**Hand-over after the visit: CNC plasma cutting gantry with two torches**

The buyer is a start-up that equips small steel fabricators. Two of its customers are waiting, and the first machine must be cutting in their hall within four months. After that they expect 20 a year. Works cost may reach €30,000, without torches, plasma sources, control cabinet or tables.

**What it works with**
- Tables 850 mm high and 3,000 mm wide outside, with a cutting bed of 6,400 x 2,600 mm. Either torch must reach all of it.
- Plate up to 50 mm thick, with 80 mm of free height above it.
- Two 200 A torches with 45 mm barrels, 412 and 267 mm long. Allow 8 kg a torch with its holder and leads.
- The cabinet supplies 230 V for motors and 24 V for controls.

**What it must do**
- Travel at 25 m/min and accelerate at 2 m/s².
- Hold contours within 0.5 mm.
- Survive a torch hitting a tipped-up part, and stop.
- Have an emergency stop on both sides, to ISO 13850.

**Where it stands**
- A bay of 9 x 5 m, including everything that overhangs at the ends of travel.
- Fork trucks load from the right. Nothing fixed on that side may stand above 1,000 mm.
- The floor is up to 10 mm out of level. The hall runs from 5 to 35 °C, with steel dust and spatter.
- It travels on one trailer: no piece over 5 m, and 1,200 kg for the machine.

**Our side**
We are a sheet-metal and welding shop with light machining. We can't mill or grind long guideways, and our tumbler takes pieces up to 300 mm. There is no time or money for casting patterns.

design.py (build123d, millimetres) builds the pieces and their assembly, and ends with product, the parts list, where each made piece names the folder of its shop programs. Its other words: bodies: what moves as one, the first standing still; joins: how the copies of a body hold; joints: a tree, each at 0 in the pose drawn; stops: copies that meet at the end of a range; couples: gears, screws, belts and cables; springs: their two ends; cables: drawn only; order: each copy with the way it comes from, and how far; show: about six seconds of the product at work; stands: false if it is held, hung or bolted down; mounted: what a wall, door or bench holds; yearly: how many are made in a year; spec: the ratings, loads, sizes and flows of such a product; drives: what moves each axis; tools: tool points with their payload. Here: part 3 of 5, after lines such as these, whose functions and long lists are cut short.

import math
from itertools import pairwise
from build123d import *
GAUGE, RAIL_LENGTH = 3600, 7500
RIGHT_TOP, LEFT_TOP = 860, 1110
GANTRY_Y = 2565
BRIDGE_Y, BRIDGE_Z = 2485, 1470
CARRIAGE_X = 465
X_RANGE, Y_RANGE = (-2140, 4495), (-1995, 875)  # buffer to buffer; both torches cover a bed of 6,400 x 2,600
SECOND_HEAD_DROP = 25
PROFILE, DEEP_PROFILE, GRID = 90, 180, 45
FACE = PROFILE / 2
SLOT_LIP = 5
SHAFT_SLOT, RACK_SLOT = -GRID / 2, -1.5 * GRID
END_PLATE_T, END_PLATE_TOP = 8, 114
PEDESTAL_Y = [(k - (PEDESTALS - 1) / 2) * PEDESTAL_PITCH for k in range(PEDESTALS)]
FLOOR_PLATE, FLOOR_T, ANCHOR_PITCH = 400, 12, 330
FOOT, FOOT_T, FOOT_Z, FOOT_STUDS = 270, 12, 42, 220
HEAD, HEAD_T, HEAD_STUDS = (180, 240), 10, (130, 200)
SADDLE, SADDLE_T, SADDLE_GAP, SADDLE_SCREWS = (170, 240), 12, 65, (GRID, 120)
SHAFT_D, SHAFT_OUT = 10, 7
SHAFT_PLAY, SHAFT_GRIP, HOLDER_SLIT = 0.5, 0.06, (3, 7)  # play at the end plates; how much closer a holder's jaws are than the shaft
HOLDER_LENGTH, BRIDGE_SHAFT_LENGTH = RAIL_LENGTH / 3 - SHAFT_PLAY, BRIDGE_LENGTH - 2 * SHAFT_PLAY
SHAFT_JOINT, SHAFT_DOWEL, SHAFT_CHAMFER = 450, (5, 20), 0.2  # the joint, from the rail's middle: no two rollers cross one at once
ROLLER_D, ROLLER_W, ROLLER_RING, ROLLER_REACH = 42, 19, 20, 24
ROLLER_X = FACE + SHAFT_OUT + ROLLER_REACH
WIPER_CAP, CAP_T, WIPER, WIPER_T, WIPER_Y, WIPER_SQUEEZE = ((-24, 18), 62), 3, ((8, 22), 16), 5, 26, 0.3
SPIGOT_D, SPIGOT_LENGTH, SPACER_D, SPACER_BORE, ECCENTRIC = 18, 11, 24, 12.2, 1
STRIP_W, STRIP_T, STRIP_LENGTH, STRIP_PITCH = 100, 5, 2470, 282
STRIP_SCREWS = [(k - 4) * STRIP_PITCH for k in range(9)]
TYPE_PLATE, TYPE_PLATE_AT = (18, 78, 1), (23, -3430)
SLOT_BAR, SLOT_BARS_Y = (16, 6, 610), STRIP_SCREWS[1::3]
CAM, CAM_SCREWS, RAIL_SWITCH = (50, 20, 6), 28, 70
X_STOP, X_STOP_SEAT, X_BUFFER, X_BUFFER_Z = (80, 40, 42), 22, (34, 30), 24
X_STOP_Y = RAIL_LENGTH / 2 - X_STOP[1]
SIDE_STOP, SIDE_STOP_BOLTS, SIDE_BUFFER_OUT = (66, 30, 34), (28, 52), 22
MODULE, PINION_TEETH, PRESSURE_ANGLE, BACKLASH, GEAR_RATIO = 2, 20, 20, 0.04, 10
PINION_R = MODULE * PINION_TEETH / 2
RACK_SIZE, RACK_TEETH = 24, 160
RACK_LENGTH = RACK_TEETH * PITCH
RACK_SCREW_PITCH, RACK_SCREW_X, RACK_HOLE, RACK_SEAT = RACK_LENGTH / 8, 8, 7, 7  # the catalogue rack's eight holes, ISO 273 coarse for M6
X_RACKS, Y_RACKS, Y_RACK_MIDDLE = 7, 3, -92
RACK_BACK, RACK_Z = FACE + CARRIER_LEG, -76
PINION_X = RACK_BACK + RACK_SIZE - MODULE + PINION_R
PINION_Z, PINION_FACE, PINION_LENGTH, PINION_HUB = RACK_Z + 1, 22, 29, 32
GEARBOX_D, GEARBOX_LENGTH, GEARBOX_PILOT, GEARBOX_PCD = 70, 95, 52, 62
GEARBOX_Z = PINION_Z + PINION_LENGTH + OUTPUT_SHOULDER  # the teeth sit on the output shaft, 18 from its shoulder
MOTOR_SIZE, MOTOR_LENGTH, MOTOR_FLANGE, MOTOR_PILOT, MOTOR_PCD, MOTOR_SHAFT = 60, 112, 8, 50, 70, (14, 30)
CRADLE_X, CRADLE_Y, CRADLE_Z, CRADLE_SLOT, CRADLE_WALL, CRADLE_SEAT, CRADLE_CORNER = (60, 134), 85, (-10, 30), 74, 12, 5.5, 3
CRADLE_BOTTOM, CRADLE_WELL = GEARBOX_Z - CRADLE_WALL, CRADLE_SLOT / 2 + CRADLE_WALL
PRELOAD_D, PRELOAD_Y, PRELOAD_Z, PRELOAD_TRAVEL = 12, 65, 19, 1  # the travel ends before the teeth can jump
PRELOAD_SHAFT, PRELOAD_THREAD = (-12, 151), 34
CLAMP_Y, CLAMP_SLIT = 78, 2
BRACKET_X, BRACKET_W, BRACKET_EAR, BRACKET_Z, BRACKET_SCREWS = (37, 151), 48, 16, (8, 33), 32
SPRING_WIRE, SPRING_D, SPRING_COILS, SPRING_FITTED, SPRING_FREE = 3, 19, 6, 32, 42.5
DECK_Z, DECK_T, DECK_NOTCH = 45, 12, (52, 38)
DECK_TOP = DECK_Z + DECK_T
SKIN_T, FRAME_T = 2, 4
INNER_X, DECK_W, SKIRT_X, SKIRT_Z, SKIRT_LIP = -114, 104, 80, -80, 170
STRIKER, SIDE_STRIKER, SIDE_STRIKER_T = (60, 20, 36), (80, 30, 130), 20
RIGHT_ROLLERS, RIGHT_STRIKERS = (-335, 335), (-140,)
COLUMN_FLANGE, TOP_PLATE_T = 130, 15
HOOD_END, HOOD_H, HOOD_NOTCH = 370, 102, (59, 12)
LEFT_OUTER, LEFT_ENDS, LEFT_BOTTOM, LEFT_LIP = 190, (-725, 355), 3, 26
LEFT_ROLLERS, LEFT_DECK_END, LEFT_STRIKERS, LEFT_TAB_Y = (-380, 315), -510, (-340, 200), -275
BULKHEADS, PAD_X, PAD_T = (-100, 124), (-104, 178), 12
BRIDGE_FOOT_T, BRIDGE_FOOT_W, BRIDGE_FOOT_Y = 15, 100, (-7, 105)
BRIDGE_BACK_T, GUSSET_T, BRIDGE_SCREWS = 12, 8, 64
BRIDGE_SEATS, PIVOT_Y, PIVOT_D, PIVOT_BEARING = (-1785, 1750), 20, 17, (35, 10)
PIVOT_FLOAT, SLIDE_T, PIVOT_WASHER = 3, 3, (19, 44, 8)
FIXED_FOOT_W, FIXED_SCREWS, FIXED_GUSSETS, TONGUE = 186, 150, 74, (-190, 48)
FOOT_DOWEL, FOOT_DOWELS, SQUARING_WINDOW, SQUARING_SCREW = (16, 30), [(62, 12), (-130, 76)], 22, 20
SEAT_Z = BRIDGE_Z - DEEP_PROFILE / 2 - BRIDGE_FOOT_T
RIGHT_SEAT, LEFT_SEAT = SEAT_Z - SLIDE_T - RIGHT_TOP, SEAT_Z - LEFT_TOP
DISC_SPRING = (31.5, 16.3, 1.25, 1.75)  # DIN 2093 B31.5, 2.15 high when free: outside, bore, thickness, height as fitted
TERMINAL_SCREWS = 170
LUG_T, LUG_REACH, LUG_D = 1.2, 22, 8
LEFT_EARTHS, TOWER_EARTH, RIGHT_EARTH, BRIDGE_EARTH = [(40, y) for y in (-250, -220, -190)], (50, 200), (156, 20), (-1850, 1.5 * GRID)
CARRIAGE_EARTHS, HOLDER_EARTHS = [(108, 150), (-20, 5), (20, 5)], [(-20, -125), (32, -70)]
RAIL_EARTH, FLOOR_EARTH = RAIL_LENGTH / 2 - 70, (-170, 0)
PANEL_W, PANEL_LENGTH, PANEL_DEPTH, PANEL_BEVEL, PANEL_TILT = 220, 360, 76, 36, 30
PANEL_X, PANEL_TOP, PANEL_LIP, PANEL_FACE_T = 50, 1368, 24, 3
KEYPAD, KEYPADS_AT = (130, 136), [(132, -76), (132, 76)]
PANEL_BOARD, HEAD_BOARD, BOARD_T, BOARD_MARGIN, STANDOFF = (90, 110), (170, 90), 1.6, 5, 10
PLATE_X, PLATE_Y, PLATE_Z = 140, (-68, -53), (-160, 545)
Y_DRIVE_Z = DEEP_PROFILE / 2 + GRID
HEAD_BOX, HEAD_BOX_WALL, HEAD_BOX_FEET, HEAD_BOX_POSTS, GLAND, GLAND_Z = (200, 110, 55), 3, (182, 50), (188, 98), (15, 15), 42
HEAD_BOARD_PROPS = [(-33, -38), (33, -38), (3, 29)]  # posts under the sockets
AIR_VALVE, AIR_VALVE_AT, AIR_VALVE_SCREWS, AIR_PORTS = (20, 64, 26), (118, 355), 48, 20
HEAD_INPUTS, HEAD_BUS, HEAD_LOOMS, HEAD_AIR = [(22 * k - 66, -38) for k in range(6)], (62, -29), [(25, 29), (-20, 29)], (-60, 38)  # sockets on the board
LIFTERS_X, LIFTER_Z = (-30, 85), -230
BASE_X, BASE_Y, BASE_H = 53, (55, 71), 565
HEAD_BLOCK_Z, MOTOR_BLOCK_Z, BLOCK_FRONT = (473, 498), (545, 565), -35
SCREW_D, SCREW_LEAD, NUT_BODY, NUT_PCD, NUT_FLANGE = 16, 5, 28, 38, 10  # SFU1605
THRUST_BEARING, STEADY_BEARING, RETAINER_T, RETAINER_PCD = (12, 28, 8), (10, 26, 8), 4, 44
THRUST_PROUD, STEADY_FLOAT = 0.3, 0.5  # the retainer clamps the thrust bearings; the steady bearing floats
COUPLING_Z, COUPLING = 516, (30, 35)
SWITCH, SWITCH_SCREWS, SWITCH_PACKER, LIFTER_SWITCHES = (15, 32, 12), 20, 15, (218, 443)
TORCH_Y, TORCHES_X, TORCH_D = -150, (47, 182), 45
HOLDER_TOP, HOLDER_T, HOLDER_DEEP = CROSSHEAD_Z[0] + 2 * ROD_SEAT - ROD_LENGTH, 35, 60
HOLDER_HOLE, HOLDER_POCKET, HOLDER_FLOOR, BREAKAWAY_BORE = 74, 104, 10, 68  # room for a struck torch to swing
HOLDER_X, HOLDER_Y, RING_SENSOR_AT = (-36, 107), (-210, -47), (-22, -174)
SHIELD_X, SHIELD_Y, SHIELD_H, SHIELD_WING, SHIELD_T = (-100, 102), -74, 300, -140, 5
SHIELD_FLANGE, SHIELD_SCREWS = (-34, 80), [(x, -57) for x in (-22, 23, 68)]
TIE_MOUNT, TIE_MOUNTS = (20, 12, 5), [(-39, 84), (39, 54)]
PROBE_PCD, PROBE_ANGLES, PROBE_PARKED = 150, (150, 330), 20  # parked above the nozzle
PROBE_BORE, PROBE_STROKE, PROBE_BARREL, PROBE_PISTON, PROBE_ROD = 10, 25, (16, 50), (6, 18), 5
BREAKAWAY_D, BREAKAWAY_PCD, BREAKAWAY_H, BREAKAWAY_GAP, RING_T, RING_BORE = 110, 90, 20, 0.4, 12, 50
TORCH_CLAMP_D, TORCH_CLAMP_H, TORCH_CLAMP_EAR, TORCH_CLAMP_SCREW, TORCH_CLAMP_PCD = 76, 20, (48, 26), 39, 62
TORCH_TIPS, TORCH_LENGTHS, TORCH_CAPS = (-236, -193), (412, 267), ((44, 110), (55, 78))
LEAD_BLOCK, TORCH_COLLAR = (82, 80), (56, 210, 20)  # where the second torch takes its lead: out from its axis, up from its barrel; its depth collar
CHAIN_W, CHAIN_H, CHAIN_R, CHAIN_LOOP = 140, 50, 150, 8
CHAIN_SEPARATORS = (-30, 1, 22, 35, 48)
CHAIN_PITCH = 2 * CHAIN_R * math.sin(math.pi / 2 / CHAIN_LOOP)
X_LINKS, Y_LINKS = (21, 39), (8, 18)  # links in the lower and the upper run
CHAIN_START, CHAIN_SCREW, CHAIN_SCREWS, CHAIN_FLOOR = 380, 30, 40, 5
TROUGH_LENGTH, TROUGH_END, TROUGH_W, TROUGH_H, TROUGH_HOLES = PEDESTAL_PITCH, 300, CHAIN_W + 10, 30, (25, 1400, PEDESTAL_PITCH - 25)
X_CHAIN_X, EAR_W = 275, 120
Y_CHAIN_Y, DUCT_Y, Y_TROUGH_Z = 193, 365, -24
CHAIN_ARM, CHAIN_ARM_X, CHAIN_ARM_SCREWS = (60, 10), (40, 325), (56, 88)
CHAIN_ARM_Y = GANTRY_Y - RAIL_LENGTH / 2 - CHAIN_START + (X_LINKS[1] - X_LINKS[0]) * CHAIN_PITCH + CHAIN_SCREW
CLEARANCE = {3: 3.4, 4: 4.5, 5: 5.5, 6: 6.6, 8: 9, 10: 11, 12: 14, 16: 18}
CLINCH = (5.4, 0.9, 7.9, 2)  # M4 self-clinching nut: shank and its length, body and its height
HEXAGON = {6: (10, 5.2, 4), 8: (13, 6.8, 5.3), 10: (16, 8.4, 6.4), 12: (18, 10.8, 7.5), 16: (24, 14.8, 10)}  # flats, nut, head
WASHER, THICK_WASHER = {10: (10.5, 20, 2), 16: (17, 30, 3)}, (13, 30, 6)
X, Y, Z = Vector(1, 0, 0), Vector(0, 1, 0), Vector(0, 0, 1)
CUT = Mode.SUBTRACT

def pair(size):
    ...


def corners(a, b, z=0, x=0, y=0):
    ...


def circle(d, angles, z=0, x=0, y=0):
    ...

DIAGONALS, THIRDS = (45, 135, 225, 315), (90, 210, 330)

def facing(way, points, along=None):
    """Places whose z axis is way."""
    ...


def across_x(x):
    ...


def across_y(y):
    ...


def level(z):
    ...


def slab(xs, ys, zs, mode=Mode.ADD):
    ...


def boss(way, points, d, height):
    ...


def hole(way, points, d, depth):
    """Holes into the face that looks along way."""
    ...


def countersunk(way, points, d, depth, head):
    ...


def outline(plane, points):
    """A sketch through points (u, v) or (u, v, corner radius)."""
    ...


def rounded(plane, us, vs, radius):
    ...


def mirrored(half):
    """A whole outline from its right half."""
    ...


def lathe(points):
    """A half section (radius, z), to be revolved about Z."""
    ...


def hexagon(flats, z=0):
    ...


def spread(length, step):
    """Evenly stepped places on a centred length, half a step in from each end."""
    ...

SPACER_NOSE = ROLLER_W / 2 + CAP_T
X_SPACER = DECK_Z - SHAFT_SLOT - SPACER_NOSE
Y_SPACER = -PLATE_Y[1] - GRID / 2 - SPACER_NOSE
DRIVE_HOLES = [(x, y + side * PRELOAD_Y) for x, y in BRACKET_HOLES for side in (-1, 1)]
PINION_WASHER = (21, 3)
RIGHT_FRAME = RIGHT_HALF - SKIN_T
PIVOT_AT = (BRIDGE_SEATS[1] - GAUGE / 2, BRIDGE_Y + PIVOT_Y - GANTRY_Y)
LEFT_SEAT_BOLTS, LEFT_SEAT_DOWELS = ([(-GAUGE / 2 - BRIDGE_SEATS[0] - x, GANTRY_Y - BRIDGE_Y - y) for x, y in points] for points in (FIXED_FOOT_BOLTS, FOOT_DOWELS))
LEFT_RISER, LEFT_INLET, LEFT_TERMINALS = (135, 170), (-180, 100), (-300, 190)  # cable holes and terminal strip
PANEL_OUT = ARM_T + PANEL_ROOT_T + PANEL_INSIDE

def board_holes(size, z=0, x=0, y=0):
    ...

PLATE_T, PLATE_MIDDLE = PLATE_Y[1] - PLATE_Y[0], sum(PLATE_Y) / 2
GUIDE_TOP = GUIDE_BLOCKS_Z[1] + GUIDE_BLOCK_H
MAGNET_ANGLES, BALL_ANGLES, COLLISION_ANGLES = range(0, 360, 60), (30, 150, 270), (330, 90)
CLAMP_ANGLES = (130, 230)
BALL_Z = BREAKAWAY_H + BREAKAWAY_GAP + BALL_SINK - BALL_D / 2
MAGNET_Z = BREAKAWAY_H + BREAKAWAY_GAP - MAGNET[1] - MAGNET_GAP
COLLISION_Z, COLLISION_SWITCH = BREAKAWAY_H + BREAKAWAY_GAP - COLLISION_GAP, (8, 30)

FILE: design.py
def make_servo_stator():
    """Flange face at z = 0, shaft downward; the angled plug on top looks along +y."""
    with BuildPart() as stator:
        boss(-Z, [(0, 0, 0)], MOTOR_PILOT, 3)
        extrude(rounded(level(0), pair(MOTOR_SIZE), pair(MOTOR_SIZE), 3), 86, dir=Z)
        for x, y, _ in corners(MOTOR_SIZE, MOTOR_SIZE):
            extrude(rounded(level(MOTOR_FLANGE), (x - 11, x + 11), (y - 11, y + 11), 5), 86, dir=Z, mode=CUT)
        revolve(lathe([(0, 86), (27, 86), (27, MOTOR_LENGTH, 3), (0, MOTOR_LENGTH)]), Axis.Z)
        extrude(rounded(level(MOTOR_LENGTH), pair(20), (-12, 22), 3), 16, dir=Z)
        revolve(lathe([(0, -3), (7.05, -3), (7.05, 11.95), (16.05, 11.95), (16.05, 76.05), (4.05, 76.05), (4.05, 100), (0, 100)]), Axis.Z, mode=CUT)
        hole(-Z, circle(MOTOR_PCD, DIAGONALS), CLEARANCE[5], MOTOR_FLANGE)
    return stator.part


def make_servo_rotor():
    r, length = MOTOR_SHAFT[0] / 2, MOTOR_SHAFT[1]
    with BuildPart() as rotor:
        revolve(lathe([(0, -length), (r - 0.6, -length), (r, 0.6 - length), (r, 12), (16, 12), (16, 76), (4, 76), (4, 99), (0, 99)]), Axis.Z)
    return rotor.part


THRUST_TOP, STEADY_TOP = HEAD_BLOCK_Z[1] + THRUST_PROUD, GUIDE_TOP - STEADY_FLOAT
THRUST_Z = THRUST_TOP - 2 * THRUST_BEARING[2]


def make_ball_screw():
    foot, top = STEADY_TOP - STEADY_BEARING[2], COUPLING_Z + 15
    with BuildPart() as screw:
        revolve(lathe([(0, foot - 2), (4.5, foot - 2), (5, foot - 1.5), (5, STEADY_TOP), (7, STEADY_TOP), (SCREW_D / 2, STEADY_TOP + 2), (SCREW_D / 2, THRUST_Z), (6, THRUST_Z),
                       (6, COUPLING_Z - 2), (5, COUPLING_Z - 2), (5, top - 0.5), (4.5, top), (0, top)]), Axis.Z)
    return screw.part


def make_ball_nut():
    with BuildPart() as nut:
        boss(Z, [(0, 0, 0)], 48, NUT_FLANGE)
        slab(pair(40), pair(48), (0, NUT_FLANGE), Mode.INTERSECT)
        boss(-Z, [(0, 0, 0)], NUT_BODY, 32)
        hole(Z, [(0, 0, NUT_FLANGE)], SCREW_D + 0.06, 32 + NUT_FLANGE)
        hole(-Z, circle(NUT_PCD, (*DIAGONALS, 90, 270)), CLEARANCE[5], NUT_FLANGE)  # DIN 69051-5 flange
    return nut.part


def make_shaft_nut():
    """M12 x 1, with a nose that bears on the inner ring."""
    with BuildPart() as nut:
        boss(Z, [(0, 0, 0)], 17, 5)
        extrude(rounded(level(5), pair(19), pair(19), 3), 8, dir=Z)
        hole(-Z, [(0, 0, 0)], 12, 13)
    return nut.part


def make_coupling():
    d, length = COUPLING
    with BuildPart() as coupling:
        boss(Z, [(0, 0, 0)], d, length)
        for z in (13, 16.5, 20):
            revolve(lathe([(d / 2 - 3, z), (d / 2, z), (d / 2, z + 2), (d / 2 - 3, z + 2)]), Axis.Z, mode=CUT)
        hole(-Z, [(0, 0, 0)], 10, length)
        hole(Z, [(0, 0, length)], MOTOR_SHAFT[0], length / 2)
    return coupling.part


def make_block_switch():
    """It senses toward +x."""
    with BuildPart() as switch:
        extrude(rounded(level(0), pair(SWITCH[0]), pair(SWITCH[1]), 1.5), SWITCH[2], dir=Z)
        hole(-Z, [(0, y, 0) for y in pair(SWITCH_SCREWS)], CLEARANCE[3], SWITCH[2])
    return switch.part


def make_barrel_switch(m, length):
    """Its sensing face at z = 0."""
    with BuildPart() as switch:
        boss(-Z, [(0, 0, 0)], m, length)
        chamfer(switch.edges().filter_by(GeomType.CIRCLE), 0.5)
    return switch.part


def make_terminal_strip():
    """Twenty terminals on a length of 35 mm top-hat rail."""
    with BuildPart() as strip:
        extrude(outline(Plane.YZ, mirrored([(13.5, 0), (13.5, 6.5), (17.5, 6.5), (17.5, 7.5), (12.5, 7.5), (12.5, 1)])), TERMINAL_SCREWS / 2 + 10, both=True)  # EN 60715 TH35-7.5
        for x in spread(140, 7):
            extrude(outline(across_x(x - 3.2), mirrored([(22, 7.5), (22, 32), (12, 46)])), 6.4, dir=X)
        hole(-Z, [(x, 0, 0) for x in pair(TERMINAL_SCREWS)], CLEARANCE[4], 1)
    return strip.part


def make_earth_lug():
    """Its barrel points along +x."""
    with BuildPart() as lug:
        boss(Z, [(0, 0, 0)], 12, LUG_T)
        slab((0, 12), pair(6), (0, LUG_T))
        boss(X, [(9, 0, LUG_D / 2 + 0.2)], LUG_D, LUG_REACH - 9)
        hole(-Z, [(0, 0, 0)], 6.4, LUG_T)
    return lug.part


def make_tie_mount():
    with BuildPart() as mount:
        extrude(rounded(level(0), pair(TIE_MOUNT[0]), pair(TIE_MOUNT[1]), 3), TIE_MOUNT[2], dir=Z)
        hole(-Z, [(0, 0, 0)], CLEARANCE[5], TIE_MOUNT[2])
    return mount.part


def make_clinch_nut():
    shank_d, shank_length, body, height = CLINCH
    with BuildPart() as nut:
        revolve(lathe([(2, -shank_length), (shank_d / 2, -shank_length), (shank_d / 2, 0), (body / 2, 0), (body / 2, height), (2, height)]), Axis.Z)
    return nut.part


def make_base_connector():
    """Takes the cabinet's and the plasma sources' plugs, and the gas and air couplings"""
    with BuildPart() as connector:
        slab(pair(TROUGH_W), (4, 40), (0, 4))
        extrude(rounded(across_y(40), pair(TROUGH_W), (0, 56), 3), 45, dir=Y)
        boss(Y, [(x, 85, 27) for x in (20, 55)], 30, 20)
        boss(Y, [(-10, 85, z) for z in (11, 27, 43)], 12, 16)
        slab((-64, -28), (85, 100), (8, 48))
        hole(-Z, [(x, TROUGH_HOLES[0], 0) for x in pair(CHAIN_SCREWS)], CLEARANCE[5], 4)
    return connector.part


def make_stop_button():
    with BuildPart() as button:
        revolve(lathe([(0, -16), (11, -16), (11, 0), (15, 0), (15, 8), (9, 8), (9, 18), (20, 18), (20, 24, 2), (12, 29, 8), (0, 29)]), Axis.Z)
    return button.part


def make_contact_block():
    """Screws onto the stop button from behind."""
    with BuildPart() as block:
        boss(Z, [(0, 0, 0)], 30, 15)
        extrude(rounded(level(15), pair(30), pair(30), 2), 24, dir=Z)
        hole(-Z, [(0, 0, 0)], 22, 15)
    return block.part


def make_keypad(rows, columns):
    with BuildPart() as pad:
        extrude(rounded(level(0), pair(KEYPAD[0]), pair(KEYPAD[1]), 4), 1.5, dir=Z)
        with BuildSketch(level(1.5)):
            with GridLocations(120 / rows, 126 / columns, rows, columns):
                RectangleRounded(120 / rows - 6, 126 / columns - 6, 2.5)
        extrude(amount=1)
    return pad.part


SENSOR_CABLE_D, PANEL_CABLE_D = 4, 7
HEAD_GLANDS = [*((socket, SENSOR_CABLE_D) for socket in (*HEAD_INPUTS, HEAD_AIR)), *((socket, PANEL_CABLE_D) for socket in (*HEAD_LOOMS, HEAD_BUS))]


def make_head_box():
    """A sealed metal case with bosses for the head board, and a screen-clamping gland before each socket"""
    (length, width, height), t = HEAD_BOX, HEAD_BOX_WALL
    with BuildPart() as box:
        extrude(rounded(level(0), pair(length), pair(width), 6), height, dir=Z)
        extrude(rounded(level(t), pair(length - 2 * t), pair(width - 2 * t), 6 - t), height, dir=Z, mode=CUT)
        boss(Z, corners(*HEAD_BOX_POSTS), 10, height)
        boss(Z, board_holes(HEAD_BOARD) + [(x, y, 0) for x, y in HEAD_BOARD_PROPS], 6, STANDOFF)
        hole(Z, corners(*HEAD_BOX_POSTS, height), 4, 12)
        hole(Z, board_holes(HEAD_BOARD, STANDOFF), 3, 7)
        hole(-Z, corners(*HEAD_BOX_FEET), CLEARANCE[4], t)
        for (x, y), d in HEAD_GLANDS:
            out = Y * math.copysign(1, y)
            root = out * (width / 2) + Vector(x, 0, GLAND_Z)
            boss(out, [root], *GLAND)
            hole(out, [root + out * GLAND[1]], d + 0.2, GLAND[1] + t)
    return box.part


def make_head_box_lid():
    with BuildPart() as lid:
        extrude(rounded(level(0), pair(HEAD_BOX[0]), pair(HEAD_BOX[1]), 6), HEAD_BOX_WALL, dir=Z)
        hole(-Z, corners(*HEAD_BOX_POSTS), CLEARANCE[4], HEAD_BOX_WALL)
    return lid.part


def make_air_valve():
    """Inlet and outlet on top; the coil's cable at the +y end"""
    with BuildPart() as valve:
        extrude(rounded(level(0), pair(AIR_VALVE[0]), pair(AIR_VALVE[1]), 2), AIR_VALVE[2], dir=Z)
        boss(Z, [(0, y, AIR_VALVE[2]) for y in pair(AIR_PORTS)], 10, 10)
        hole(-Z, [(0, y, 0) for y in pair(AIR_VALVE_SCREWS)], CLEARANCE[3], AIR_VALVE[2])
    return valve.part


def make_torch(number):
    """Barrel and lead inlet; z = 0 is the tip of its cap."""
    length, (_, cap) = TORCH_LENGTHS[number], TORCH_CAPS[number]
    with BuildPart() as torch:
        revolve(lathe([(0, cap - 20), (18, cap - 20), (18, cap), (TORCH_D / 2, cap), (TORCH_D / 2, length, 3), (16, length), (16, length + 14), (0, length + 14)]), Axis.Z)
        if number == 1:
            x, z = LEAD_BLOCK
            boss(X + Z * 0.7, [(4, 0, length)], 24, x + 5)
            extrude(rounded(level(length + z), (x - 20, x + 18), pair(34), 6), 46, dir=-Z)
            boss(X, [(x, 0, length + z - 34)], 16, 36)
            d, z, height = TORCH_COLLAR
            boss(Z, [(0, 0, z)], d, height)
            for side in (-1, 1):
                boss(X * side, [(0, 0, z + height / 2)], 14, d / 2 + 12)
    return torch.part


def make_torch_cap(number):
    """Shield and retaining cap, with the nozzle and electrode that they hold."""
    d, length = TORCH_CAPS[number]
    with BuildPart() as cap:
        revolve(lathe([(1.2, 0), (7, 0), (19, 16, 8), (19, 38), (d / 2, 44), (d / 2, length), (18, length), (18, length - 20), (6, length - 20), (6, 12), (1.2, 5)]), Axis.Z)
    return cap.part


def make_valve_manifold():
    """Clamps round the first torch's barrel, with a solenoid valve on each side. Its front ports feed the second valve, and give plasma and shield gas."""
    with BuildPart() as manifold:
        extrude(rounded(level(0), pair(150), pair(54), 6), 26, dir=Z)
        boss(Z, [(x, 0, 26) for x in pair(108)], 34, 26)
        boss(-Z, [(x, 0, 0) for x in pair(108)], 30, 18)
        boss(-Y, [(x, -27, 13) for x in (-54, -12, 54)], 22, 22)
        hole(-Z, [(0, 0, 0)], TORCH_D, 26)
    return manifold.part


def make_ring_sensor():
    """A stem whose spring wire carries a ring round the nozzle, level with its tip; metal that touches the ring halts the axes. z = 0 is the holder's top."""
    x, y, z = TORCHES_X[0] - RING_SENSOR_AT[0], TORCH_Y - RING_SENSOR_AT[1], TORCH_TIPS[0] - HOLDER_TOP + 3
    rim = Vector(x, y, 0) * (1 - 32 / math.hypot(x, y)) + Z * z
    with BuildPart() as sensor:
        boss(-Z, [(0, 0, 0)], 12, 124)
        boss(-Z, [(0, 0, -124)], 5, 30)
        with Locations((0, 0, -154)):
            Sphere(3.2)
        boss(rim + Z * 154, [(0, 0, -154)], 5, (rim + Z * 154).length)
        with Locations((x, y, z)):
            Cylinder(36, 6)
            Cylinder(27, 20, mode=CUT)
    return sensor.part


PROBE_TIP = TORCH_TIPS[1] + PROBE_PARKED - HOLDER_TOP + HOLDER_T
PROBE_PORT, PROBE_HEAD = (14, -6), (14, -60)  # where the air and the cable enter

def make_probe_cylinder():
    """Hangs by its stud from z = 0, with a tee for the air along y. Air lowers the probe, and the cylinder's own spring lifts it."""
    (d, length), (top, bottom) = PROBE_BARREL, PROBE_PISTON
    with BuildPart() as cylinder:
        revolve(lathe([(0, -length), (d / 2, -length), (d / 2, -14), (10, -12), (10, 0), (4, 0), (4, 12), (0, 12)]), Axis.Z)
        boss(Y, [(0, -PROBE_PORT[0], PROBE_PORT[1])], 8, 2 * PROBE_PORT[0])
        hole(Z, [(0, 0, -top)], PROBE_BORE, bottom - top + PROBE_STROKE)
        hole(-Z, [(0, 0, -length)], PROBE_ROD + 0.06, length - top)
    return cylinder.part


def make_height_probe():
    """Piston, rod and inductive head. Lowered, its face is 5 under the nozzle, and finds the plate 4 further down."""
    (top, bottom), piston, rod, (r, z) = PROBE_PISTON, PROBE_BORE / 2 - 0.03, PROBE_ROD / 2, PROBE_HEAD
    with BuildPart() as probe:
        revolve(lathe([(0, PROBE_TIP), (6, PROBE_TIP), (8, PROBE_TIP + 4), (8, z - 6), (r, z - 4), (r, z + 4), (rod, z + 8), (rod, -bottom), (piston, -bottom), (piston, -top), (0, -top)]), Axis.Z)
    return probe.part


def make_conduit_elbow():
    """Screws through the sheet at z = 0; its gland points along +y."""
    with BuildPart() as elbow:
        boss(-Z, [(0, 0, 0)], 12, 9)
        extrude(rounded(level(0), pair(22), pair(22), 3), 34, dir=Z)
        boss(Y, [(0, 11, 23)], 16, 24)
        extrude(Plane((0, 35, 23), z_dir=Y) * hexagon(22), 30, dir=Y)
    return elbow.part


def make_energy_chain(links):
    """The loop's middle at the origin; the lower and the towed upper run go along +x."""
    lower, upper = links
    pins = [(k * CHAIN_PITCH, -CHAIN_R) for k in range(lower, 0, -1)]
    pins += [p[:2] for p in circle(2 * CHAIN_R, [270 - 180 * k / CHAIN_LOOP for k in range(CHAIN_LOOP + 1)])]
    pins += [(k * CHAIN_PITCH, CHAIN_R) for k in range(1, upper + 1)]
    middles = [Location(((a[0] + b[0]) / 2, (a[1] + b[1]) / 2), math.degrees(math.atan2(b[1] - a[1], b[0] - a[0]))) for a, b in pairwise(pins)]
    y = CHAIN_W / 2
    with BuildPart() as chain:
        with BuildSketch(Plane.XZ):
            with Locations(*middles), GridLocations(0, CHAIN_H - 15, 1, 2):
                Rectangle(16, 3)
        extrude(amount=y - 3, both=True)
        with BuildSketch(*(across_y(v + 1) for v in CHAIN_SEPARATORS)):
            with Locations(*middles[::2]):
                Rectangle(10, CHAIN_H - 15)
        extrude(amount=2)
        with BuildSketch(across_y(y - 8)):  # a shelf between the two layers of cables
            with Locations(*middles[::2]):
                Rectangle(10, 2)
        extrude(amount=y - 8 - CHAIN_SEPARATORS[1])
        for first, inside in ((0, y - 10), (1, y - 5)):
            with BuildSketch(across_y(inside + 5), across_y(-inside)):
                with Locations(*middles[first::2]):
                    SlotCenterToCenter(CHAIN_PITCH, CHAIN_H)
            extrude(amount=5)
        x, bottom = upper * CHAIN_PITCH, CHAIN_R - CHAIN_H / 2
        slab((x + 12, x + 45), pair(CHAIN_W), (bottom, bottom + CHAIN_FLOOR))
        for side in (-1, 1):
            slab((x + 12, x + 45), (side * (y - 10), side * y), (bottom, CHAIN_R))
        countersunk(Z, [(x + CHAIN_SCREW, v, bottom + CHAIN_FLOOR) for v in pair(CHAIN_SCREWS)], CLEARANCE[6], CHAIN_FLOOR, 2.24 * 6)
    return chain.part


def make_chain_anchor():
    """The chain's fixed end, between its side bands."""
    with BuildPart() as anchor:
        extrude(rounded(level(0), (-60, 15), pair(CHAIN_W - 20.4), 3), CHAIN_FLOOR, dir=Z)
        countersunk(Z, [(0, v, CHAIN_FLOOR) for v in pair(CHAIN_SCREWS)], CLEARANCE[6], CHAIN_FLOOR, 2.24 * 6)
    return anchor.part


# ================================================================ assembly
# Screws in the drives and the lifters, and the collision switches, are set with thread adhesive
# The rollers' M12 bolts clamp the aluminium wiper caps, and are tightened to 50 N m only
PLACES, BODIES, JOINS, ORDER = {}, {"frame": []}, [], []
JOINTS, COUPLES, STOPS, SPRINGS, DRIVES, TOOLS, CABLES = [], [], [], [], [], [], []

HALF_TURN = Rot(0, 0, 180)
RIGHT_RAIL, LEFT_RAIL = Pos(GAUGE / 2, RAIL_LENGTH / 2, RIGHT_TOP), Pos(-GAUGE / 2, RAIL_LENGTH / 2, LEFT_TOP) * HALF_TURN
RIGHT, LEFT = Pos(GAUGE / 2, GANTRY_Y, RIGHT_TOP), Pos(-GAUGE / 2, GANTRY_Y, LEFT_TOP) * HALF_TURN
BRIDGE, CARRIAGE = Pos(0, BRIDGE_Y, BRIDGE_Z), Pos(CARRIAGE_X, BRIDGE_Y, BRIDGE_Z)
Y_DRIVE = CARRIAGE * Pos(0, 0, Y_DRIVE_Z) * Rot(0, 0, 90)
LIFTERS = [CARRIAGE * Pos(x, PLATE_Y[0] - BASE_Y[1], LIFTER_Z) for x in LIFTERS_X]
SLIDES = [LIFTERS[0], LIFTERS[1] * Pos(0, 0, -SECOND_HEAD_DROP)]
PANELS = [frame * Pos(PANEL_X, y, PANEL_TOP - top) * Rot(0, 90 - PANEL_TILT, 0) for frame, top, y in (
    (RIGHT, RIGHT_TOP, -RIGHT_FRAME - PANEL_OUT), (LEFT, LEFT_TOP, LEFT_ENDS[1] + PANEL_OUT))]
RAIL_SWITCH_X = -FACE - CAM[2] - 2
EAR_Z = -DEEP_PROFILE - SADDLE_T - SADDLE_GAP
CHAIN_RISE = SKIN_T + CHAIN_H / 2 + CHAIN_R
X_CHAIN = LEFT_RAIL * Pos(X_CHAIN_X, -CHAIN_START - X_LINKS[0] * CHAIN_PITCH, EAR_Z + CHAIN_RISE) * Rot(0, 0, 90)
Y_CHAIN = BRIDGE * Pos(-CHAIN_START - Y_LINKS[0] * CHAIN_PITCH, Y_CHAIN_Y, Y_TROUGH_Z + CHAIN_RISE)


def where(frame, point):
    return [round(v, 4) for v in (frame * Pos(point)).position]


def heading(frame, way):
    return [round(v, 6) for v in (frame * Pos(Vector(way).normalized())).position - frame.position]


class Bench:
    """One sub-assembly: notes each copy's place and body, and the step that puts it in."""

    def __init__(self, frame, body):
        self.frame, self.body, self.steps = frame, body, []

    def copy(self, piece, place=Pos(), body=None):
        PLACES.setdefault(piece, []).append(self.frame * place)
        name = f"{piece}-{len(PLACES[piece])}"
        BODIES.setdefault(body or self.body, []).append(name)
        return name

    def step(self, names, way, travel):
        self.steps.append({"put": names, "from": heading(self.frame, way), "travel": travel})
        return names

    def put(self, piece, place=Pos(), way=Z, travel=100, body=None):
        return self.step([self.copy(piece, place, body)], way, travel)[0]

    def put_all(self, piece, places, way=Z, travel=100, body=None):
        return self.step([self.copy(piece, place, body) for place in places], way, travel)

    def fasten(self, piece, way, points, travel=50, body=None):
        """Screws, nuts and washers, each along its own axis."""
        return self.put_all(piece, facing(way, points), way, travel, body)

    def take(self, other, way=Z, travel=300):
        group = f"group {sum('group' in step for step in ORDER) + 1}"
        ORDER.append({"group": group, "steps": other.steps})
        self.step(["@" + group], way, travel)


def join(kind, first, *others):
    JOINS.extend([first, other, kind] for other in others)


def hinge(name, on, frame, point=(0, 0, 0)):
    JOINTS.append({"name": name, "type": "hinge", "on": on, "moves": name, "at": where(frame, point), "axis": heading(frame, Z)})


def slide(name, on, moves, frame, way, limits):
    JOINTS.append({"name": name, "type": "slide", "on": on, "moves": moves, "at": where(frame, (0, 0, 0)), "axis": heading(frame, way), "range": list(limits)})


def stop(joint, at, *between):
    STOPS.append({"joint": joint, "at": at, "between": list(between)})


def slot_nuts(bench, m, face, points, along=Y, travel=RAIL_LENGTH + 50):
    bench.put_all(f"Slot nut M{m}", facing(face, points, along), along, travel)


def fit_pedestal(shop, x, y, length, trough):
    floor = Pos(x, RAIL_LENGTH / 2 + y, 0) * (HALF_TURN if x < 0 else Pos())
    weldment = Bench(floor * Pos(0, 0, FOOT_Z), "frame")
    foot = weldment.put("Foot plate")
    tube = weldment.put("Tall column" if x < 0 else "Short column", Pos(0, 0, FOOT_T))
    join("weld", tube, foot, weldment.put("Trough head plate" if trough else "Head plate", Pos(0, 0, FOOT_T + length)))  # MAG fillets
    studs = lambda z: [where(floor, p) for p in corners(FOOT_STUDS, FOOT_STUDS, z)]
    shop.put("Floor plate", floor)
    shop.fasten("Stud M16x80", Z, studs(80.5), 90)
    shop.fasten("Thin nut M16", Z, studs(FLOOR_T), 80)
    shop.fasten("Nut M16", Z, studs(FOOT_Z - HEXAGON[16][1]), 60)
    shop.take(weldment, Z, 100)
    shop.fasten("Nut M16", Z, studs(FOOT_Z + FOOT_T))


def fit_rail_shafts(bench, side, under):
    """Three holders slide into a slot. Two shafts are dowelled end to end and pressed in across the holders' joints; gives the one at under."""
    slot, out = Pos(side * FACE, 0, SHAFT_SLOT) * Rot(0, side * 90, 0), X * side
    holders = bench.put_all("Rail shaft holder", [slot * Pos(0, side * y, 0) for y in spread(RAIL_LENGTH, HOLDER_LENGTH + SHAFT_PLAY)], Y, RAIL_LENGTH + 50)
    track = Bench(bench.frame * slot * Pos(0, side * SHAFT_JOINT, SHAFT_OUT) * Rot(0, 0, 90 - 90 * side), bench.body)
    long = track.put("Rail shaft", HALF_TURN)
    dowel, = track.fasten("Dowel 5x20", Y, [(0, -SHAFT_DOWEL[1] / 2, 0)], 20)
    short = track.put("Short rail shaft", way=Y, travel=20)
    join("press", dowel, long, short)  # m6 in H7
    bench.take(track, out, 20)
    join("press", long, *holders[:2])
    join("press", short, *holders[1:])
    return long if side * under < SHAFT_JOINT else short


def fit_rack(bench, kind, carriers, count):
    length = count * RACK_LENGTH
    screws = [y + dy for y in spread(length, length / carriers) for dy in spread(length / carriers, RACK_LENGTH / 2)]
    slot_nuts(bench, 6, X, [(FACE, y, RACK_SLOT) for y in screws])
    for y in spread(length, length / carriers):
        bench.put(f"{kind} rack carrier", Pos(0, y, 0), X)
    bench.fasten("Countersunk screw M6x16", X, [(RACK_BACK, y, RACK_SLOT) for y in screws])
    rack = bench.put(f"{kind} rack", Pos(RACK_BACK, 0, RACK_Z), X)
    bench.fasten("Cap screw M6x25", Z, [(RACK_BACK + RACK_SCREW_X, y, RACK_Z + RACK_SIZE - RACK_SEAT) for y in spread(length, RACK_SCREW_PITCH)])
    return rack


def fit_cams(bench, face, points, along):
    screws = [Vector(p) + along * d for p in points for d in pair(CAM_SCREWS)]
    slot_nuts(bench, 6, face, screws, along)
    bench.put_all("Switch cam", facing(face, points, along), face)
    bench.fasten("Countersunk screw M6x16", face, [p + face * CAM[2] for p in screws])


def side_stops(front, strikers):
    """For each side striker of a carriage: the way along the rail's y to its end, and where its stop begins."""
    ends = sorted(front * (RAIL_LENGTH / 2 - GANTRY_Y - travel) for travel in X_RANGE)
    return [(way, end + y + way * X_BUFFER[1]) for way, end, y in zip((-1, 1), ends, strikers)]


def side_stop_bolts(way, root, x):
    return [(x, root + way * u, RACK_SLOT) for u in SIDE_STOP_BOLTS]


def top_stop_bolts(z):
    return [(x, X_STOP_Y + X_STOP[1] / 2, z) for x in pair(GRID)]


def rail_earth(height, front):
    """The earth screw's place in a rail's lowest inner slot; front: the way along y to the machine's front."""
    return Vector(-FACE, front * RAIL_EARTH, GRID / 2 - height)


def fit_rail(shop, frame, piece, height, front, cams, stops):
    """Builds a rail aside, lowers it onto its pedestals, and gives the shafts under the gantry and its rack."""
    bench = Bench(frame, "frame")
    for turn in (0, 180):
        bench.put(piece, Rot(0, 0, turn) * Pos(0, -RAIL_LENGTH / 4, -height / 2))
    under = -height - SADDLE_T
    at_saddles = lambda size, z: [p for y in PEDESTAL_Y for p in corners(*size, z, 0, y)]
    slot_nuts(bench, 8, -Z, at_saddles(SADDLE_SCREWS, -height))
    bench.put_all("Saddle", [Pos(0, y, under) for y in PEDESTAL_Y], -Z)
    bench.fasten("Cap screw M8x25", -Z, at_saddles(SADDLE_SCREWS, under))
    bench.put_all("Stud M12x110", facing(Z, at_saddles(HEAD_STUDS, -height - 1)), -Z, 30)
    bench.fasten("Thin nut M12", -Z, at_saddles(HEAD_STUDS, under), 110)
    bench.put_all("Nut M12", facing(Z, at_saddles(HEAD_STUDS, under - SADDLE_GAP)), -Z, 50)
    rack = fit_rack(bench, "Rail", 2, X_RACKS)
    shafts = [fit_rail_shafts(bench, side, front * (RAIL_LENGTH / 2 - GANTRY_Y)) for side in (1, -1)]
    fit_cams(bench, -X, [(-FACE, y, RACK_SLOT) for y in cams], Y)
    strips = spread(3 * STRIP_LENGTH, STRIP_LENGTH)
    bench.put_all("Slot bar", [Pos(x, y + dy, -SLOT_LIP) for x in pair(GRID) for y in strips for dy in SLOT_BARS_Y], Y, RAIL_LENGTH)
    covers = [bench.put("Cover strip", Pos(0, y, 0)) for y in strips]
    if frame == RIGHT_RAIL:
        join("glue", covers[0], bench.put("Type plate", Pos(*TYPE_PLATE_AT, STRIP_T)))
        slot_nuts(bench, 8, Z, top_stop_bolts(0), Y, 60)
    bench.fasten("Countersunk screw M6x16", Z, [(x, y + dy, STRIP_T) for y in strips for dy in STRIP_SCREWS for x in pair(GRID)])
    for way, root in stops:
        slot_nuts(bench, 8, -X, side_stop_bolts(way, root, -FACE), Y * way, 300)
    slot_nuts(bench, 6, -X, [rail_earth(height, front)], Y * front, 100)
    shop.take(bench, Z, 100)
    shop.fasten("Nut M12", -Z, [where(frame, p) for p in at_saddles(HEAD_STUDS, under - SADDLE_GAP - HEAD_T)], 30)
    fit_earths(shop, [where(frame, (FLOOR_EARTH[0], front * PEDESTAL_Y[-1], FLOOR_T - frame.position.Z))], -Y)
    return shafts, rack


def close_rail(frame, end_plate, height, front, stops):
    """The earth lug, a stop at each end and the end plates, once the carriage is on; gives the steps and the buffers, the one at -y first."""
    bench, buffers = Bench(frame, "frame"), []
    fit_earths(bench, [rail_earth(height, front)], Y * front, -X)
    for way, root in stops:
        bench.put("Side stop", facing(-X, [(-FACE, root, RACK_SLOT)], Y * way)[0], -X)
        bench.fasten("Hex bolt M8x40", -X, side_stop_bolts(way, root, -FACE - SIDE_STOP[1]))
        buffers += bench.fasten("Rail buffer", -Y * way, [(-FACE - SIDE_BUFFER_OUT, root, RACK_SLOT)], 20)
    if frame == RIGHT_RAIL:
        bench.put("Rail stop", Pos(0, X_STOP_Y, 0))
        bench.fasten("Cap screw M8x35", Z, top_stop_bolts(X_STOP_SEAT))
        buffers += bench.fasten("Rail buffer", -Y, [(0, X_STOP_Y, X_BUFFER_Z)], 20)
    for side in (-1, 1):
        bench.put(end_plate, Rot(0, 0, 90 + 90 * side) * Pos(0, -RAIL_LENGTH / 2, 0), Y * side)
        bench.fasten("Hex bolt M12x30", Y * side, [(x, side * (RAIL_LENGTH / 2 + END_PLATE_T), SHAFT_SLOT) for x in pair(GRID)])
    return bench.steps, buffers


def fit_rollers(bench, axis, size, way, along, centres, shafts):
    """centres: (point, on an eccentric or not); way: from a roller toward its plate; shafts: the shaft that each runs on."""
    length, plate, bolt = (X_SPACER, DECK_T, 110) if size == "Long" else (Y_SPACER, PLATE_T, 80)
    outside = SPACER_NOSE + length + plate
    ends = [(-way, -ROLLER_W / 2), (way, outside + THICK_WASHER[2])]
    (head_way, head), (nut_way, nut) = ends if size == "Long" else ends[::-1]
    for (point, adjustable), shaft in zip(centres, shafts):
        seat = facing(way, [point], along)[0]
        centre = seat * Pos(ECCENTRIC * adjustable, 0, 0)
        on_axis = lambda z: [(centre * Pos(0, 0, z)).position]
        name = f"roller {len(PLACES.get('Roller tyre', [])) + 1}"
        bench.put(f"{size} {'eccentric' if adjustable else 'spacer'}", seat * Pos(0, 0, SPACER_NOSE), -way, 30)
        across = way.cross(along)
        wiper = Bench(bench.frame * facing(way, on_axis(0), -across * across.dot(Vector(point)))[0], bench.body)
        join("press", wiper.put("Wiper cap"), *wiper.put_all("Wiper", facing(Y, [(0, y, 0) for y in pair(2 * WIPER_Y)], X), X, 20))
        bench.take(wiper, -way, 30)
        tyre = bench.copy("Roller tyre", centre, name)
        bench.step([bench.copy("Roller hub", centre), tyre], -way, 30)
        bench.fasten("Thick washer", way, on_axis(outside), 30)
        bench.fasten(f"Cap screw M12x{bolt}", head_way, on_axis(head), bolt + 10)
        bench.fasten("Lock nut M12", nut_way, on_axis(nut), 30)
        hinge(name, bench.body, bench.frame * centre)
        COUPLES.append({"follows": name, "drive": axis, "between": [tyre, shaft], "friction": True})


def fit_servo(bench, kind, place, rotor_body, coupling=None):
    """coupling: the place of one that is clamped on the shaft first."""
    motor = Bench(bench.frame, bench.body)
    stator, rotor = motor.step([motor.copy(f"{kind} stator", place), motor.copy(f"{kind} rotor", place, rotor_body)], Z, 60)
    hubs = [motor.put("Coupling", coupling, -Z, 30, rotor_body)] if coupling else []
    bench.take(motor, Z, 60)
    bench.fasten("Cap screw M5x20", Z, [(place * Pos(p)).position for p in circle(MOTOR_PCD, DIAGONALS, MOTOR_FLANGE)], 130)
    return stator, rotor, *hubs


def fit_drive(parent, frame, name, axis, deck_t, rack, offset, sense):
    """A servo and gearbox in a sprung cradle. offset: of the pinion from the rack's middle; sense: of the axis along the frame's y."""
    cradle_body, pinion_body, rotor_body = f"{name} cradle", f"{name} pinion", f"{name} rotor"
    bench = Bench(frame, cradle_body)
    centre = Pos(PINION_X, 0, GEARBOX_Z)
    turned = centre * Rot(0, 0, math.degrees(offset / PINION_R) % (360 / PINION_TEETH))
    output, sun = bench.copy("Gearbox output", turned, pinion_body), bench.copy("Gearbox input", centre, rotor_body)
    bench.step([bench.copy("Gearbox housing", centre), output, sun], Z, 80)
    bench.put("Key", turned, heading(turned, X), 10, pinion_body)
    cradle = bench.put("Cradle", way=-Z, travel=120)
    bench.fasten("Cap screw M5x16", -Z, circle(GEARBOX_PCD, DIAGONALS, CRADLE_BOTTOM + CRADLE_SEAT, PINION_X))
    pinion = bench.put("Pinion", turned * Pos(0, 0, PINION_Z - GEARBOX_Z), -Z, 50, pinion_body)
    under = PINION_Z - PINION_WASHER[1]
    bench.put("Pinion washer", Pos(PINION_X, 0, under), -Z, 50, pinion_body)
    bench.fasten("Button screw M5x16", -Z, [(PINION_X, 0, under)], 60, pinion_body)
    stator, rotor = fit_servo(bench, "Servo", centre * Pos(0, 0, GEARBOX_LENGTH) * HALF_TURN, rotor_body)
    join("clamp", sun, rotor)
    for y in pair(2 * PRELOAD_Y):
        fork = Bench(frame * Pos(0, y, 0), parent.body)
        bracket = fork.put("Guide bracket")
        for way, x in ((-X, BRACKET_X[0]), (X, BRACKET_X[1])):
            join("press", bracket, fork.put("Plain bush", facing(-way, [(x, 0, PRELOAD_Z)])[0], way, 20))
        bench.take(fork, Y * math.copysign(1, y), 60)
        join("clamp", cradle, bench.put("Preload shaft", facing(X, [(PRELOAD_SHAFT[0], y, PRELOAD_Z)])[0], X, 170))
    bench.put("Pinion guard", Pos(), -Z, 80)
    bench.fasten("Cap screw M5x40", -Z, [(PINION_X, y, CRADLE_Z[0] - SKIN_T) for y in pair(2 * CLAMP_Y)])
    for y in pair(2 * PRELOAD_Y):
        on_shaft = lambda x: [(x, y, PRELOAD_Z)]
        end = BRACKET_X[0] - SPRING_FITTED
        spring, = bench.fasten("Preload spring", -X, on_shaft(BRACKET_X[0]), 60)
        bench.fasten("Washer M10", -X, on_shaft(end), 30)
        bench.fasten("Lock nut M10", -X, on_shaft(end - WASHER[10][2]), 30)
        SPRINGS.append({"copy": spring, "from": [parent.body, where(frame, on_shaft(BRACKET_X[0])[0])], "to": [cradle_body, where(frame, on_shaft(end)[0])]})
    site = Bench(frame, parent.body)
    site.take(bench, X, 250)
    site.fasten("Cap screw M6x25", Z, [(x, y, DECK_Z + deck_t) for x, y in DRIVE_HOLES], 30)
    parent.steps += site.steps
    slide(f"{name} preload", parent.body, cradle_body, frame * Pos(PINION_X, 0, PRELOAD_Z), X, (0, PRELOAD_TRAVEL))
    stop(f"{name} preload", 0, pinion, rack)  # the flanks meet 0.06 further in
    stop(f"{name} preload", PRELOAD_TRAVEL, cradle, bracket)
    hinge(pinion_body, cradle_body, frame * centre)
    hinge(rotor_body, cradle_body, frame * centre * Pos(0, 0, GEARBOX_LENGTH))
    COUPLES.append({"follows": pinion_body, "drive": axis, "ratio": sense * math.degrees(1 / PINION_R), "between": [pinion, rack]})
    COUPLES.append({"follows": rotor_body, "drive": pinion_body, "ratio": GEAR_RATIO, "between": [sun, output], "unit": True})
    # 1.27 N m rated, 3.8 peak; 10:1 at 95%; pitch radius 20
    DRIVES.append({"joint": axis, "by": [stator, rotor], "rated": 600, "peak": 1800, "speed": 500})


def weld_strikers(bench, deck, ys):
    """The side strikers, the one that faces -y first."""
    strikers = bench.put_all("Side striker", [Pos(-HOOD_NOTCH[0] - SIDE_STRIKER_T / 2, y, DECK_Z) * turn for y, turn in zip(ys, (Pos(), HALF_TURN))], -Z)
    join("weld", deck, *strikers)  # MAG fillets
    return strikers


def fit_running_gear(bench, rollers, tab, shafts):
    """The rollers with their wipers, and the limit switch of an end carriage."""
    centres = [((side * ROLLER_X, y, SHAFT_SLOT), side < 0) for side in (1, -1) for y in rollers]
    fit_rollers(bench, "X", "Long", Z, Y, centres, [shaft for shaft in shafts for _ in rollers])
    bench.fasten("Rail switch", X, [(RAIL_SWITCH_X, tab, RACK_SLOT)], 20)
    bench.fasten("Thin nut M12x1", X, [(INNER_X + FRAME_T, tab, RACK_SLOT)], 60)
    bench.fasten("Thin nut M12x1", -X, [(INNER_X, tab, RACK_SLOT)], 20)


def bridge_bracket(foot, back, gussets, x):
    bench = Bench(Pos(x, BRIDGE_Y, SEAT_Z), "gantry")
    base, plate = bench.put(foot), bench.put(back, Pos(0, FACE, BRIDGE_FOOT_T))
    join("weld", plate, base)  # MAG fillets
    for u in gussets:
        join("weld", bench.put("Bracket gusset", Pos(u, FACE + BRIDGE_BACK_T, BRIDGE_FOOT_T)), base, plate)
    return bench, base


def fit_fixed_foot():
    """Goes on once X1 is screwed down, and gives the steps. Its faces are left bare: friction alone holds 2.8 kN m, X2's rated thrust gives 2.1."""
    bench, (bracket, _) = Bench(LEFT, "gantry"), bridge_bracket("Fixed foot", "Wide bracket back", pair(FIXED_GUSSETS), BRIDGE_SEATS[0])
    bench.take(bracket, Z, 50)
    x, y = LEFT_SEAT_DOWELS[1]
    for side in (-1, 1):
        bench.fasten(f"Set screw M10x{SQUARING_SCREW}", Y * side, [(x, y + side * (FOOT_DOWEL[0] / 2 + SQUARING_SCREW), LEFT_SEAT + BRIDGE_FOOT_T / 2)], 25)
    for piece, rise in (("Thick washer", 0), ("Hex bolt M12x40", THICK_WASHER[2])):
        bench.fasten(piece, Z, [(u, v, LEFT_SEAT + BRIDGE_FOOT_T + rise) for u, v in LEFT_SEAT_BOLTS])
    return bench.steps


def right_carriage(shafts):
    bench = Bench(RIGHT, "gantry")
    deck = bench.put("Right deck")
    join("weld", bench.put("Right column"), deck, bench.put("Right top plate"))  # MAG fillets
    join("weld", deck, bench.put("Striker", Pos(0, HOOD_END - SKIN_T - STRIKER[1] / 2, DECK_Z), -Z))
    strikers = weld_strikers(bench, deck, RIGHT_STRIKERS)
    bracket, foot = bridge_bracket("Pivot foot", "Bracket back", [0], BRIDGE_SEATS[1])
    pin = bracket.put("Pivot pin", Pos(0, PIVOT_Y, BRIDGE_FOOT_T), Z, 200)
    join("weld", pin, foot)  # TIG round its head, ground flush
    bracket.put("Slide pad", Pos(0, 0, -SLIDE_T), -Z, 80)
    join("press", pin, bracket.put("Pivot bearing", Pos(0, PIVOT_Y, -SLIDE_T - PIVOT_BEARING[1] - 0.5), -Z, 80))
    bench.take(bracket, Z, 100)
    z, height = RIGHT_SEAT - TOP_PLATE_T, DISC_SPRING[3]
    for piece, thickness in (("Slide washer", SLIDE_T), ("Pivot washer", PIVOT_WASHER[2])):
        bench.fasten(piece, -Z, [(*PIVOT_AT, z)], 60)
        z -= thickness
    for k, way in enumerate((-Z, Z, -Z)):
        bench.put("Disc spring", facing(way, [(*PIVOT_AT, z - height * (k + k % 2))])[0], -Z, 40)
    bench.fasten("Washer M16", -Z, [(*PIVOT_AT, z - 3 * height)], 40)
    bench.fasten("Lock nut M16", -Z, [(*PIVOT_AT, z - 3 * height - WASHER[16][2])], 40)
    fit_earths(bench, [(*RIGHT_EARTH, RIGHT_SEAT)], -Y)
    fit_running_gear(bench, RIGHT_ROLLERS, 0, shafts)
    return bench, strikers


def left_carriage(shafts):
    """Gives the bench and the side strikers."""
    bench = Bench(LEFT, "gantry")
    deck = bench.put("Left deck")
    bulkheads = bench.put_all("Bulkhead", [Pos(0, y, 0) for y in BULKHEADS])
    join("weld", deck, *bulkheads)  # MAG fillets, stitched
    strikers = weld_strikers(bench, deck, LEFT_STRIKERS)
    pad = bench.put("Bridge pad", Pos(0, 0, LEFT_SEAT - FRAME_T))
    join("weld", pad, *bulkheads)
    shell = bench.put("Left shell", way=Z, travel=400)
    front = bench.put("Left front wall", Pos(0, LEFT_ENDS[1], 0), Y)
    rear_wall = bench.put("Left rear wall", Pos(0, LEFT_ENDS[0], 0), -Y)
    join("weld", shell, deck, *bulkheads, front, rear_wall)
    join("weld", bench.put("Left side", way=X), deck, rear_wall)
    bench.fasten("Large grommet", X, [(LEFT_OUTER, *LEFT_INLET)], 20)
    bench.fasten("Riser grommet", Z, [(*LEFT_RISER, LEFT_SEAT)], 20)
    join("press", pad, *bench.fasten("Dowel 16x30", Z, [(x, y, LEFT_SEAT - FRAME_T - PAD_T) for x, y in LEFT_SEAT_DOWELS]))  # m6 in H7
    fit_earths(bench, [(x, y, DECK_TOP) for x, y in LEFT_EARTHS], X)
    fit_earths(bench, [(*TOWER_EARTH, LEFT_SEAT)], -Y)
    fit_running_gear(bench, LEFT_ROLLERS, LEFT_TAB_Y, shafts)
    bench.put("Chain arm", Pos(0, CHAIN_ARM_Y, DECK_Z), X, 160)
    bench.fasten("Cap screw M8x20", -Z, [(x, CHAIN_ARM_Y, DECK_Z - CHAIN_ARM[1]) for x in CHAIN_ARM_SCREWS])
    fit_terminals(bench, INNER_X + FRAME_T, LEFT_TERMINALS)
    return bench, strikers


def fit_terminals(bench, x, at):
    bench.put("Terminal strip", facing(X, [(x, *at)], Y)[0], X, 60)
    bench.fasten("Button screw M4x5", X, [(x + 1, at[0] + y, at[1]) for y in pair(TERMINAL_SCREWS)])


def fit_earths(bench, points, along, face=Z):
    """Each earth wire has a screw of its own, on a spot that is left bare."""
    bench.put_all("Earth lug", facing(face, points, along), face, 20)
    bench.fasten("Cap screw M6x12", face, [Vector(p) + face * LUG_T for p in points], 20)


def fit_switches(bench, face, along, points, screw):
    """Block switches on a face; they sense toward along."""
    places = facing(face, points, along)
    bench.put_all("Block switch", places, face, 30)
    bench.fasten(f"Cap screw M3x{screw}", face, [(place * Pos(0, y, SWITCH[2])).position for place in places for y in pair(SWITCH_SCREWS)], screw + 10)


def fit_probe(bench, name, point):
    cylinder, probe = bench.step([bench.copy("Probe cylinder", Pos(point)), bench.copy("Height probe", Pos(point), name)], -Z, 20)
    slide(name, bench.body, name, bench.frame * Pos(point), Z, (-PROBE_STROKE, 0))
    for end in (-PROBE_STROKE, 0):
        stop(name, end, probe, cylinder)
    # 6 bar on a bore of 10, less the return spring
    DRIVES.append({"joint": name, "by": [cylinder, probe], "rated": 35, "peak": 35, "speed": 100})


def torch_holder(number):
    """A holder with its breakaway mount and torch."""
    bench = Bench(SLIDES[number] * Pos(0, 0, HOLDER_TOP), f"lift {number + 1}")
    x = TORCHES_X[number]
    axis = Pos(x, TORCH_Y, 0)
    ring = lambda d, angles, z: circle(d, angles, z, x, TORCH_Y)
    bench.put(("First holder", "Second holder")[number])
    if number == 0:
        bench.put("Spatter shield")
        bench.fasten("Button screw M6x16", Z, [(u, v, SHIELD_T) for u, v in SHIELD_SCREWS])
        bench.put_all("Tie mount", facing(-Y, [(x + u, SHIELD_Y, z) for u, z in TIE_MOUNTS], X), -Y, 20)
        bench.fasten("Button screw M5x10", -Y, [(x + u, SHIELD_Y - TIE_MOUNT[2], z) for u, z in TIE_MOUNTS], 20)
    fit_earths(bench, [(*HOLDER_EARTHS[number], 0)], (Y, -Y)[number])
    base = bench.put("Breakaway base", axis)
    bench.fasten("Cap screw M5x20", -Z, ring(BREAKAWAY_PCD, BALL_ANGLES, -HOLDER_FLOOR), 80)
    magnets = bench.fasten("Magnet", Z, ring(BREAKAWAY_PCD, MAGNET_ANGLES, MAGNET_Z), 20)
    join("glue", base, *magnets)
    bench.fasten("Collision switch", Z, ring(BREAKAWAY_PCD, COLLISION_ANGLES, COLLISION_Z), 40)
    loose, z = Bench(bench.frame, bench.body), BREAKAWAY_H + BREAKAWAY_GAP
    steel = loose.put("Breakaway ring", axis * Pos(0, 0, z))
    balls = loose.put_all("Seating ball", [Pos(p) for p in ring(BREAKAWAY_PCD, BALL_ANGLES, BALL_Z)], -Z, 20)
    join("press", steel, *balls)
    join("magnet", base, *balls)  # the base's magnets pull the ring across their gap; only its balls touch
    z += RING_T
    clamp = loose.put("Torch clamp", axis * Pos(0, 0, z))
    loose.fasten("Cap screw M5x30", Z, ring(TORCH_CLAMP_PCD, CLAMP_ANGLES, z + TORCH_CLAMP_H))
    across = lambda side: [(x + TORCH_CLAMP_SCREW, TORCH_Y + side * TORCH_CLAMP_EAR[1] / 2, z + TORCH_CLAMP_H / 2)]
    loose.fasten("Cap screw M6x35", -Y, across(-1))
    loose.fasten("Nut M6", Y, across(1), 20)
    bench.take(loose, Z, 30)
    tip, kind = axis * Pos(0, 0, TORCH_TIPS[number] - HOLDER_TOP), ("First", "Second")[number]
    torch = bench.put(f"{kind} torch", tip, Z, 350)
    join("clamp", clamp, torch)
    cap = bench.put(f"{kind} torch cap", tip, -Z, 40)
    if number == 0:
        join("clamp", bench.put("Valve manifold", tip * Pos(0, 0, TORCH_LENGTHS[0] - 50), Z, 100), torch)
        bench.put("Ring sensor", Pos(*RING_SENSOR_AT, 0), -Z, 80)
        bench.put("Set screw M6x8", facing(-X, [(HOLDER_X[0], RING_SENSOR_AT[1], -HOLDER_DEEP / 2)])[0], -X, 20)
    else:
        for k, point in enumerate(ring(PROBE_PCD, PROBE_ANGLES, -HOLDER_T)):
            fit_probe(bench, f"probe {k + 1}", point)
    TOOLS.append({"on": cap, "at": where(bench.frame, tip.position), "payload_kg": 8})
    return bench
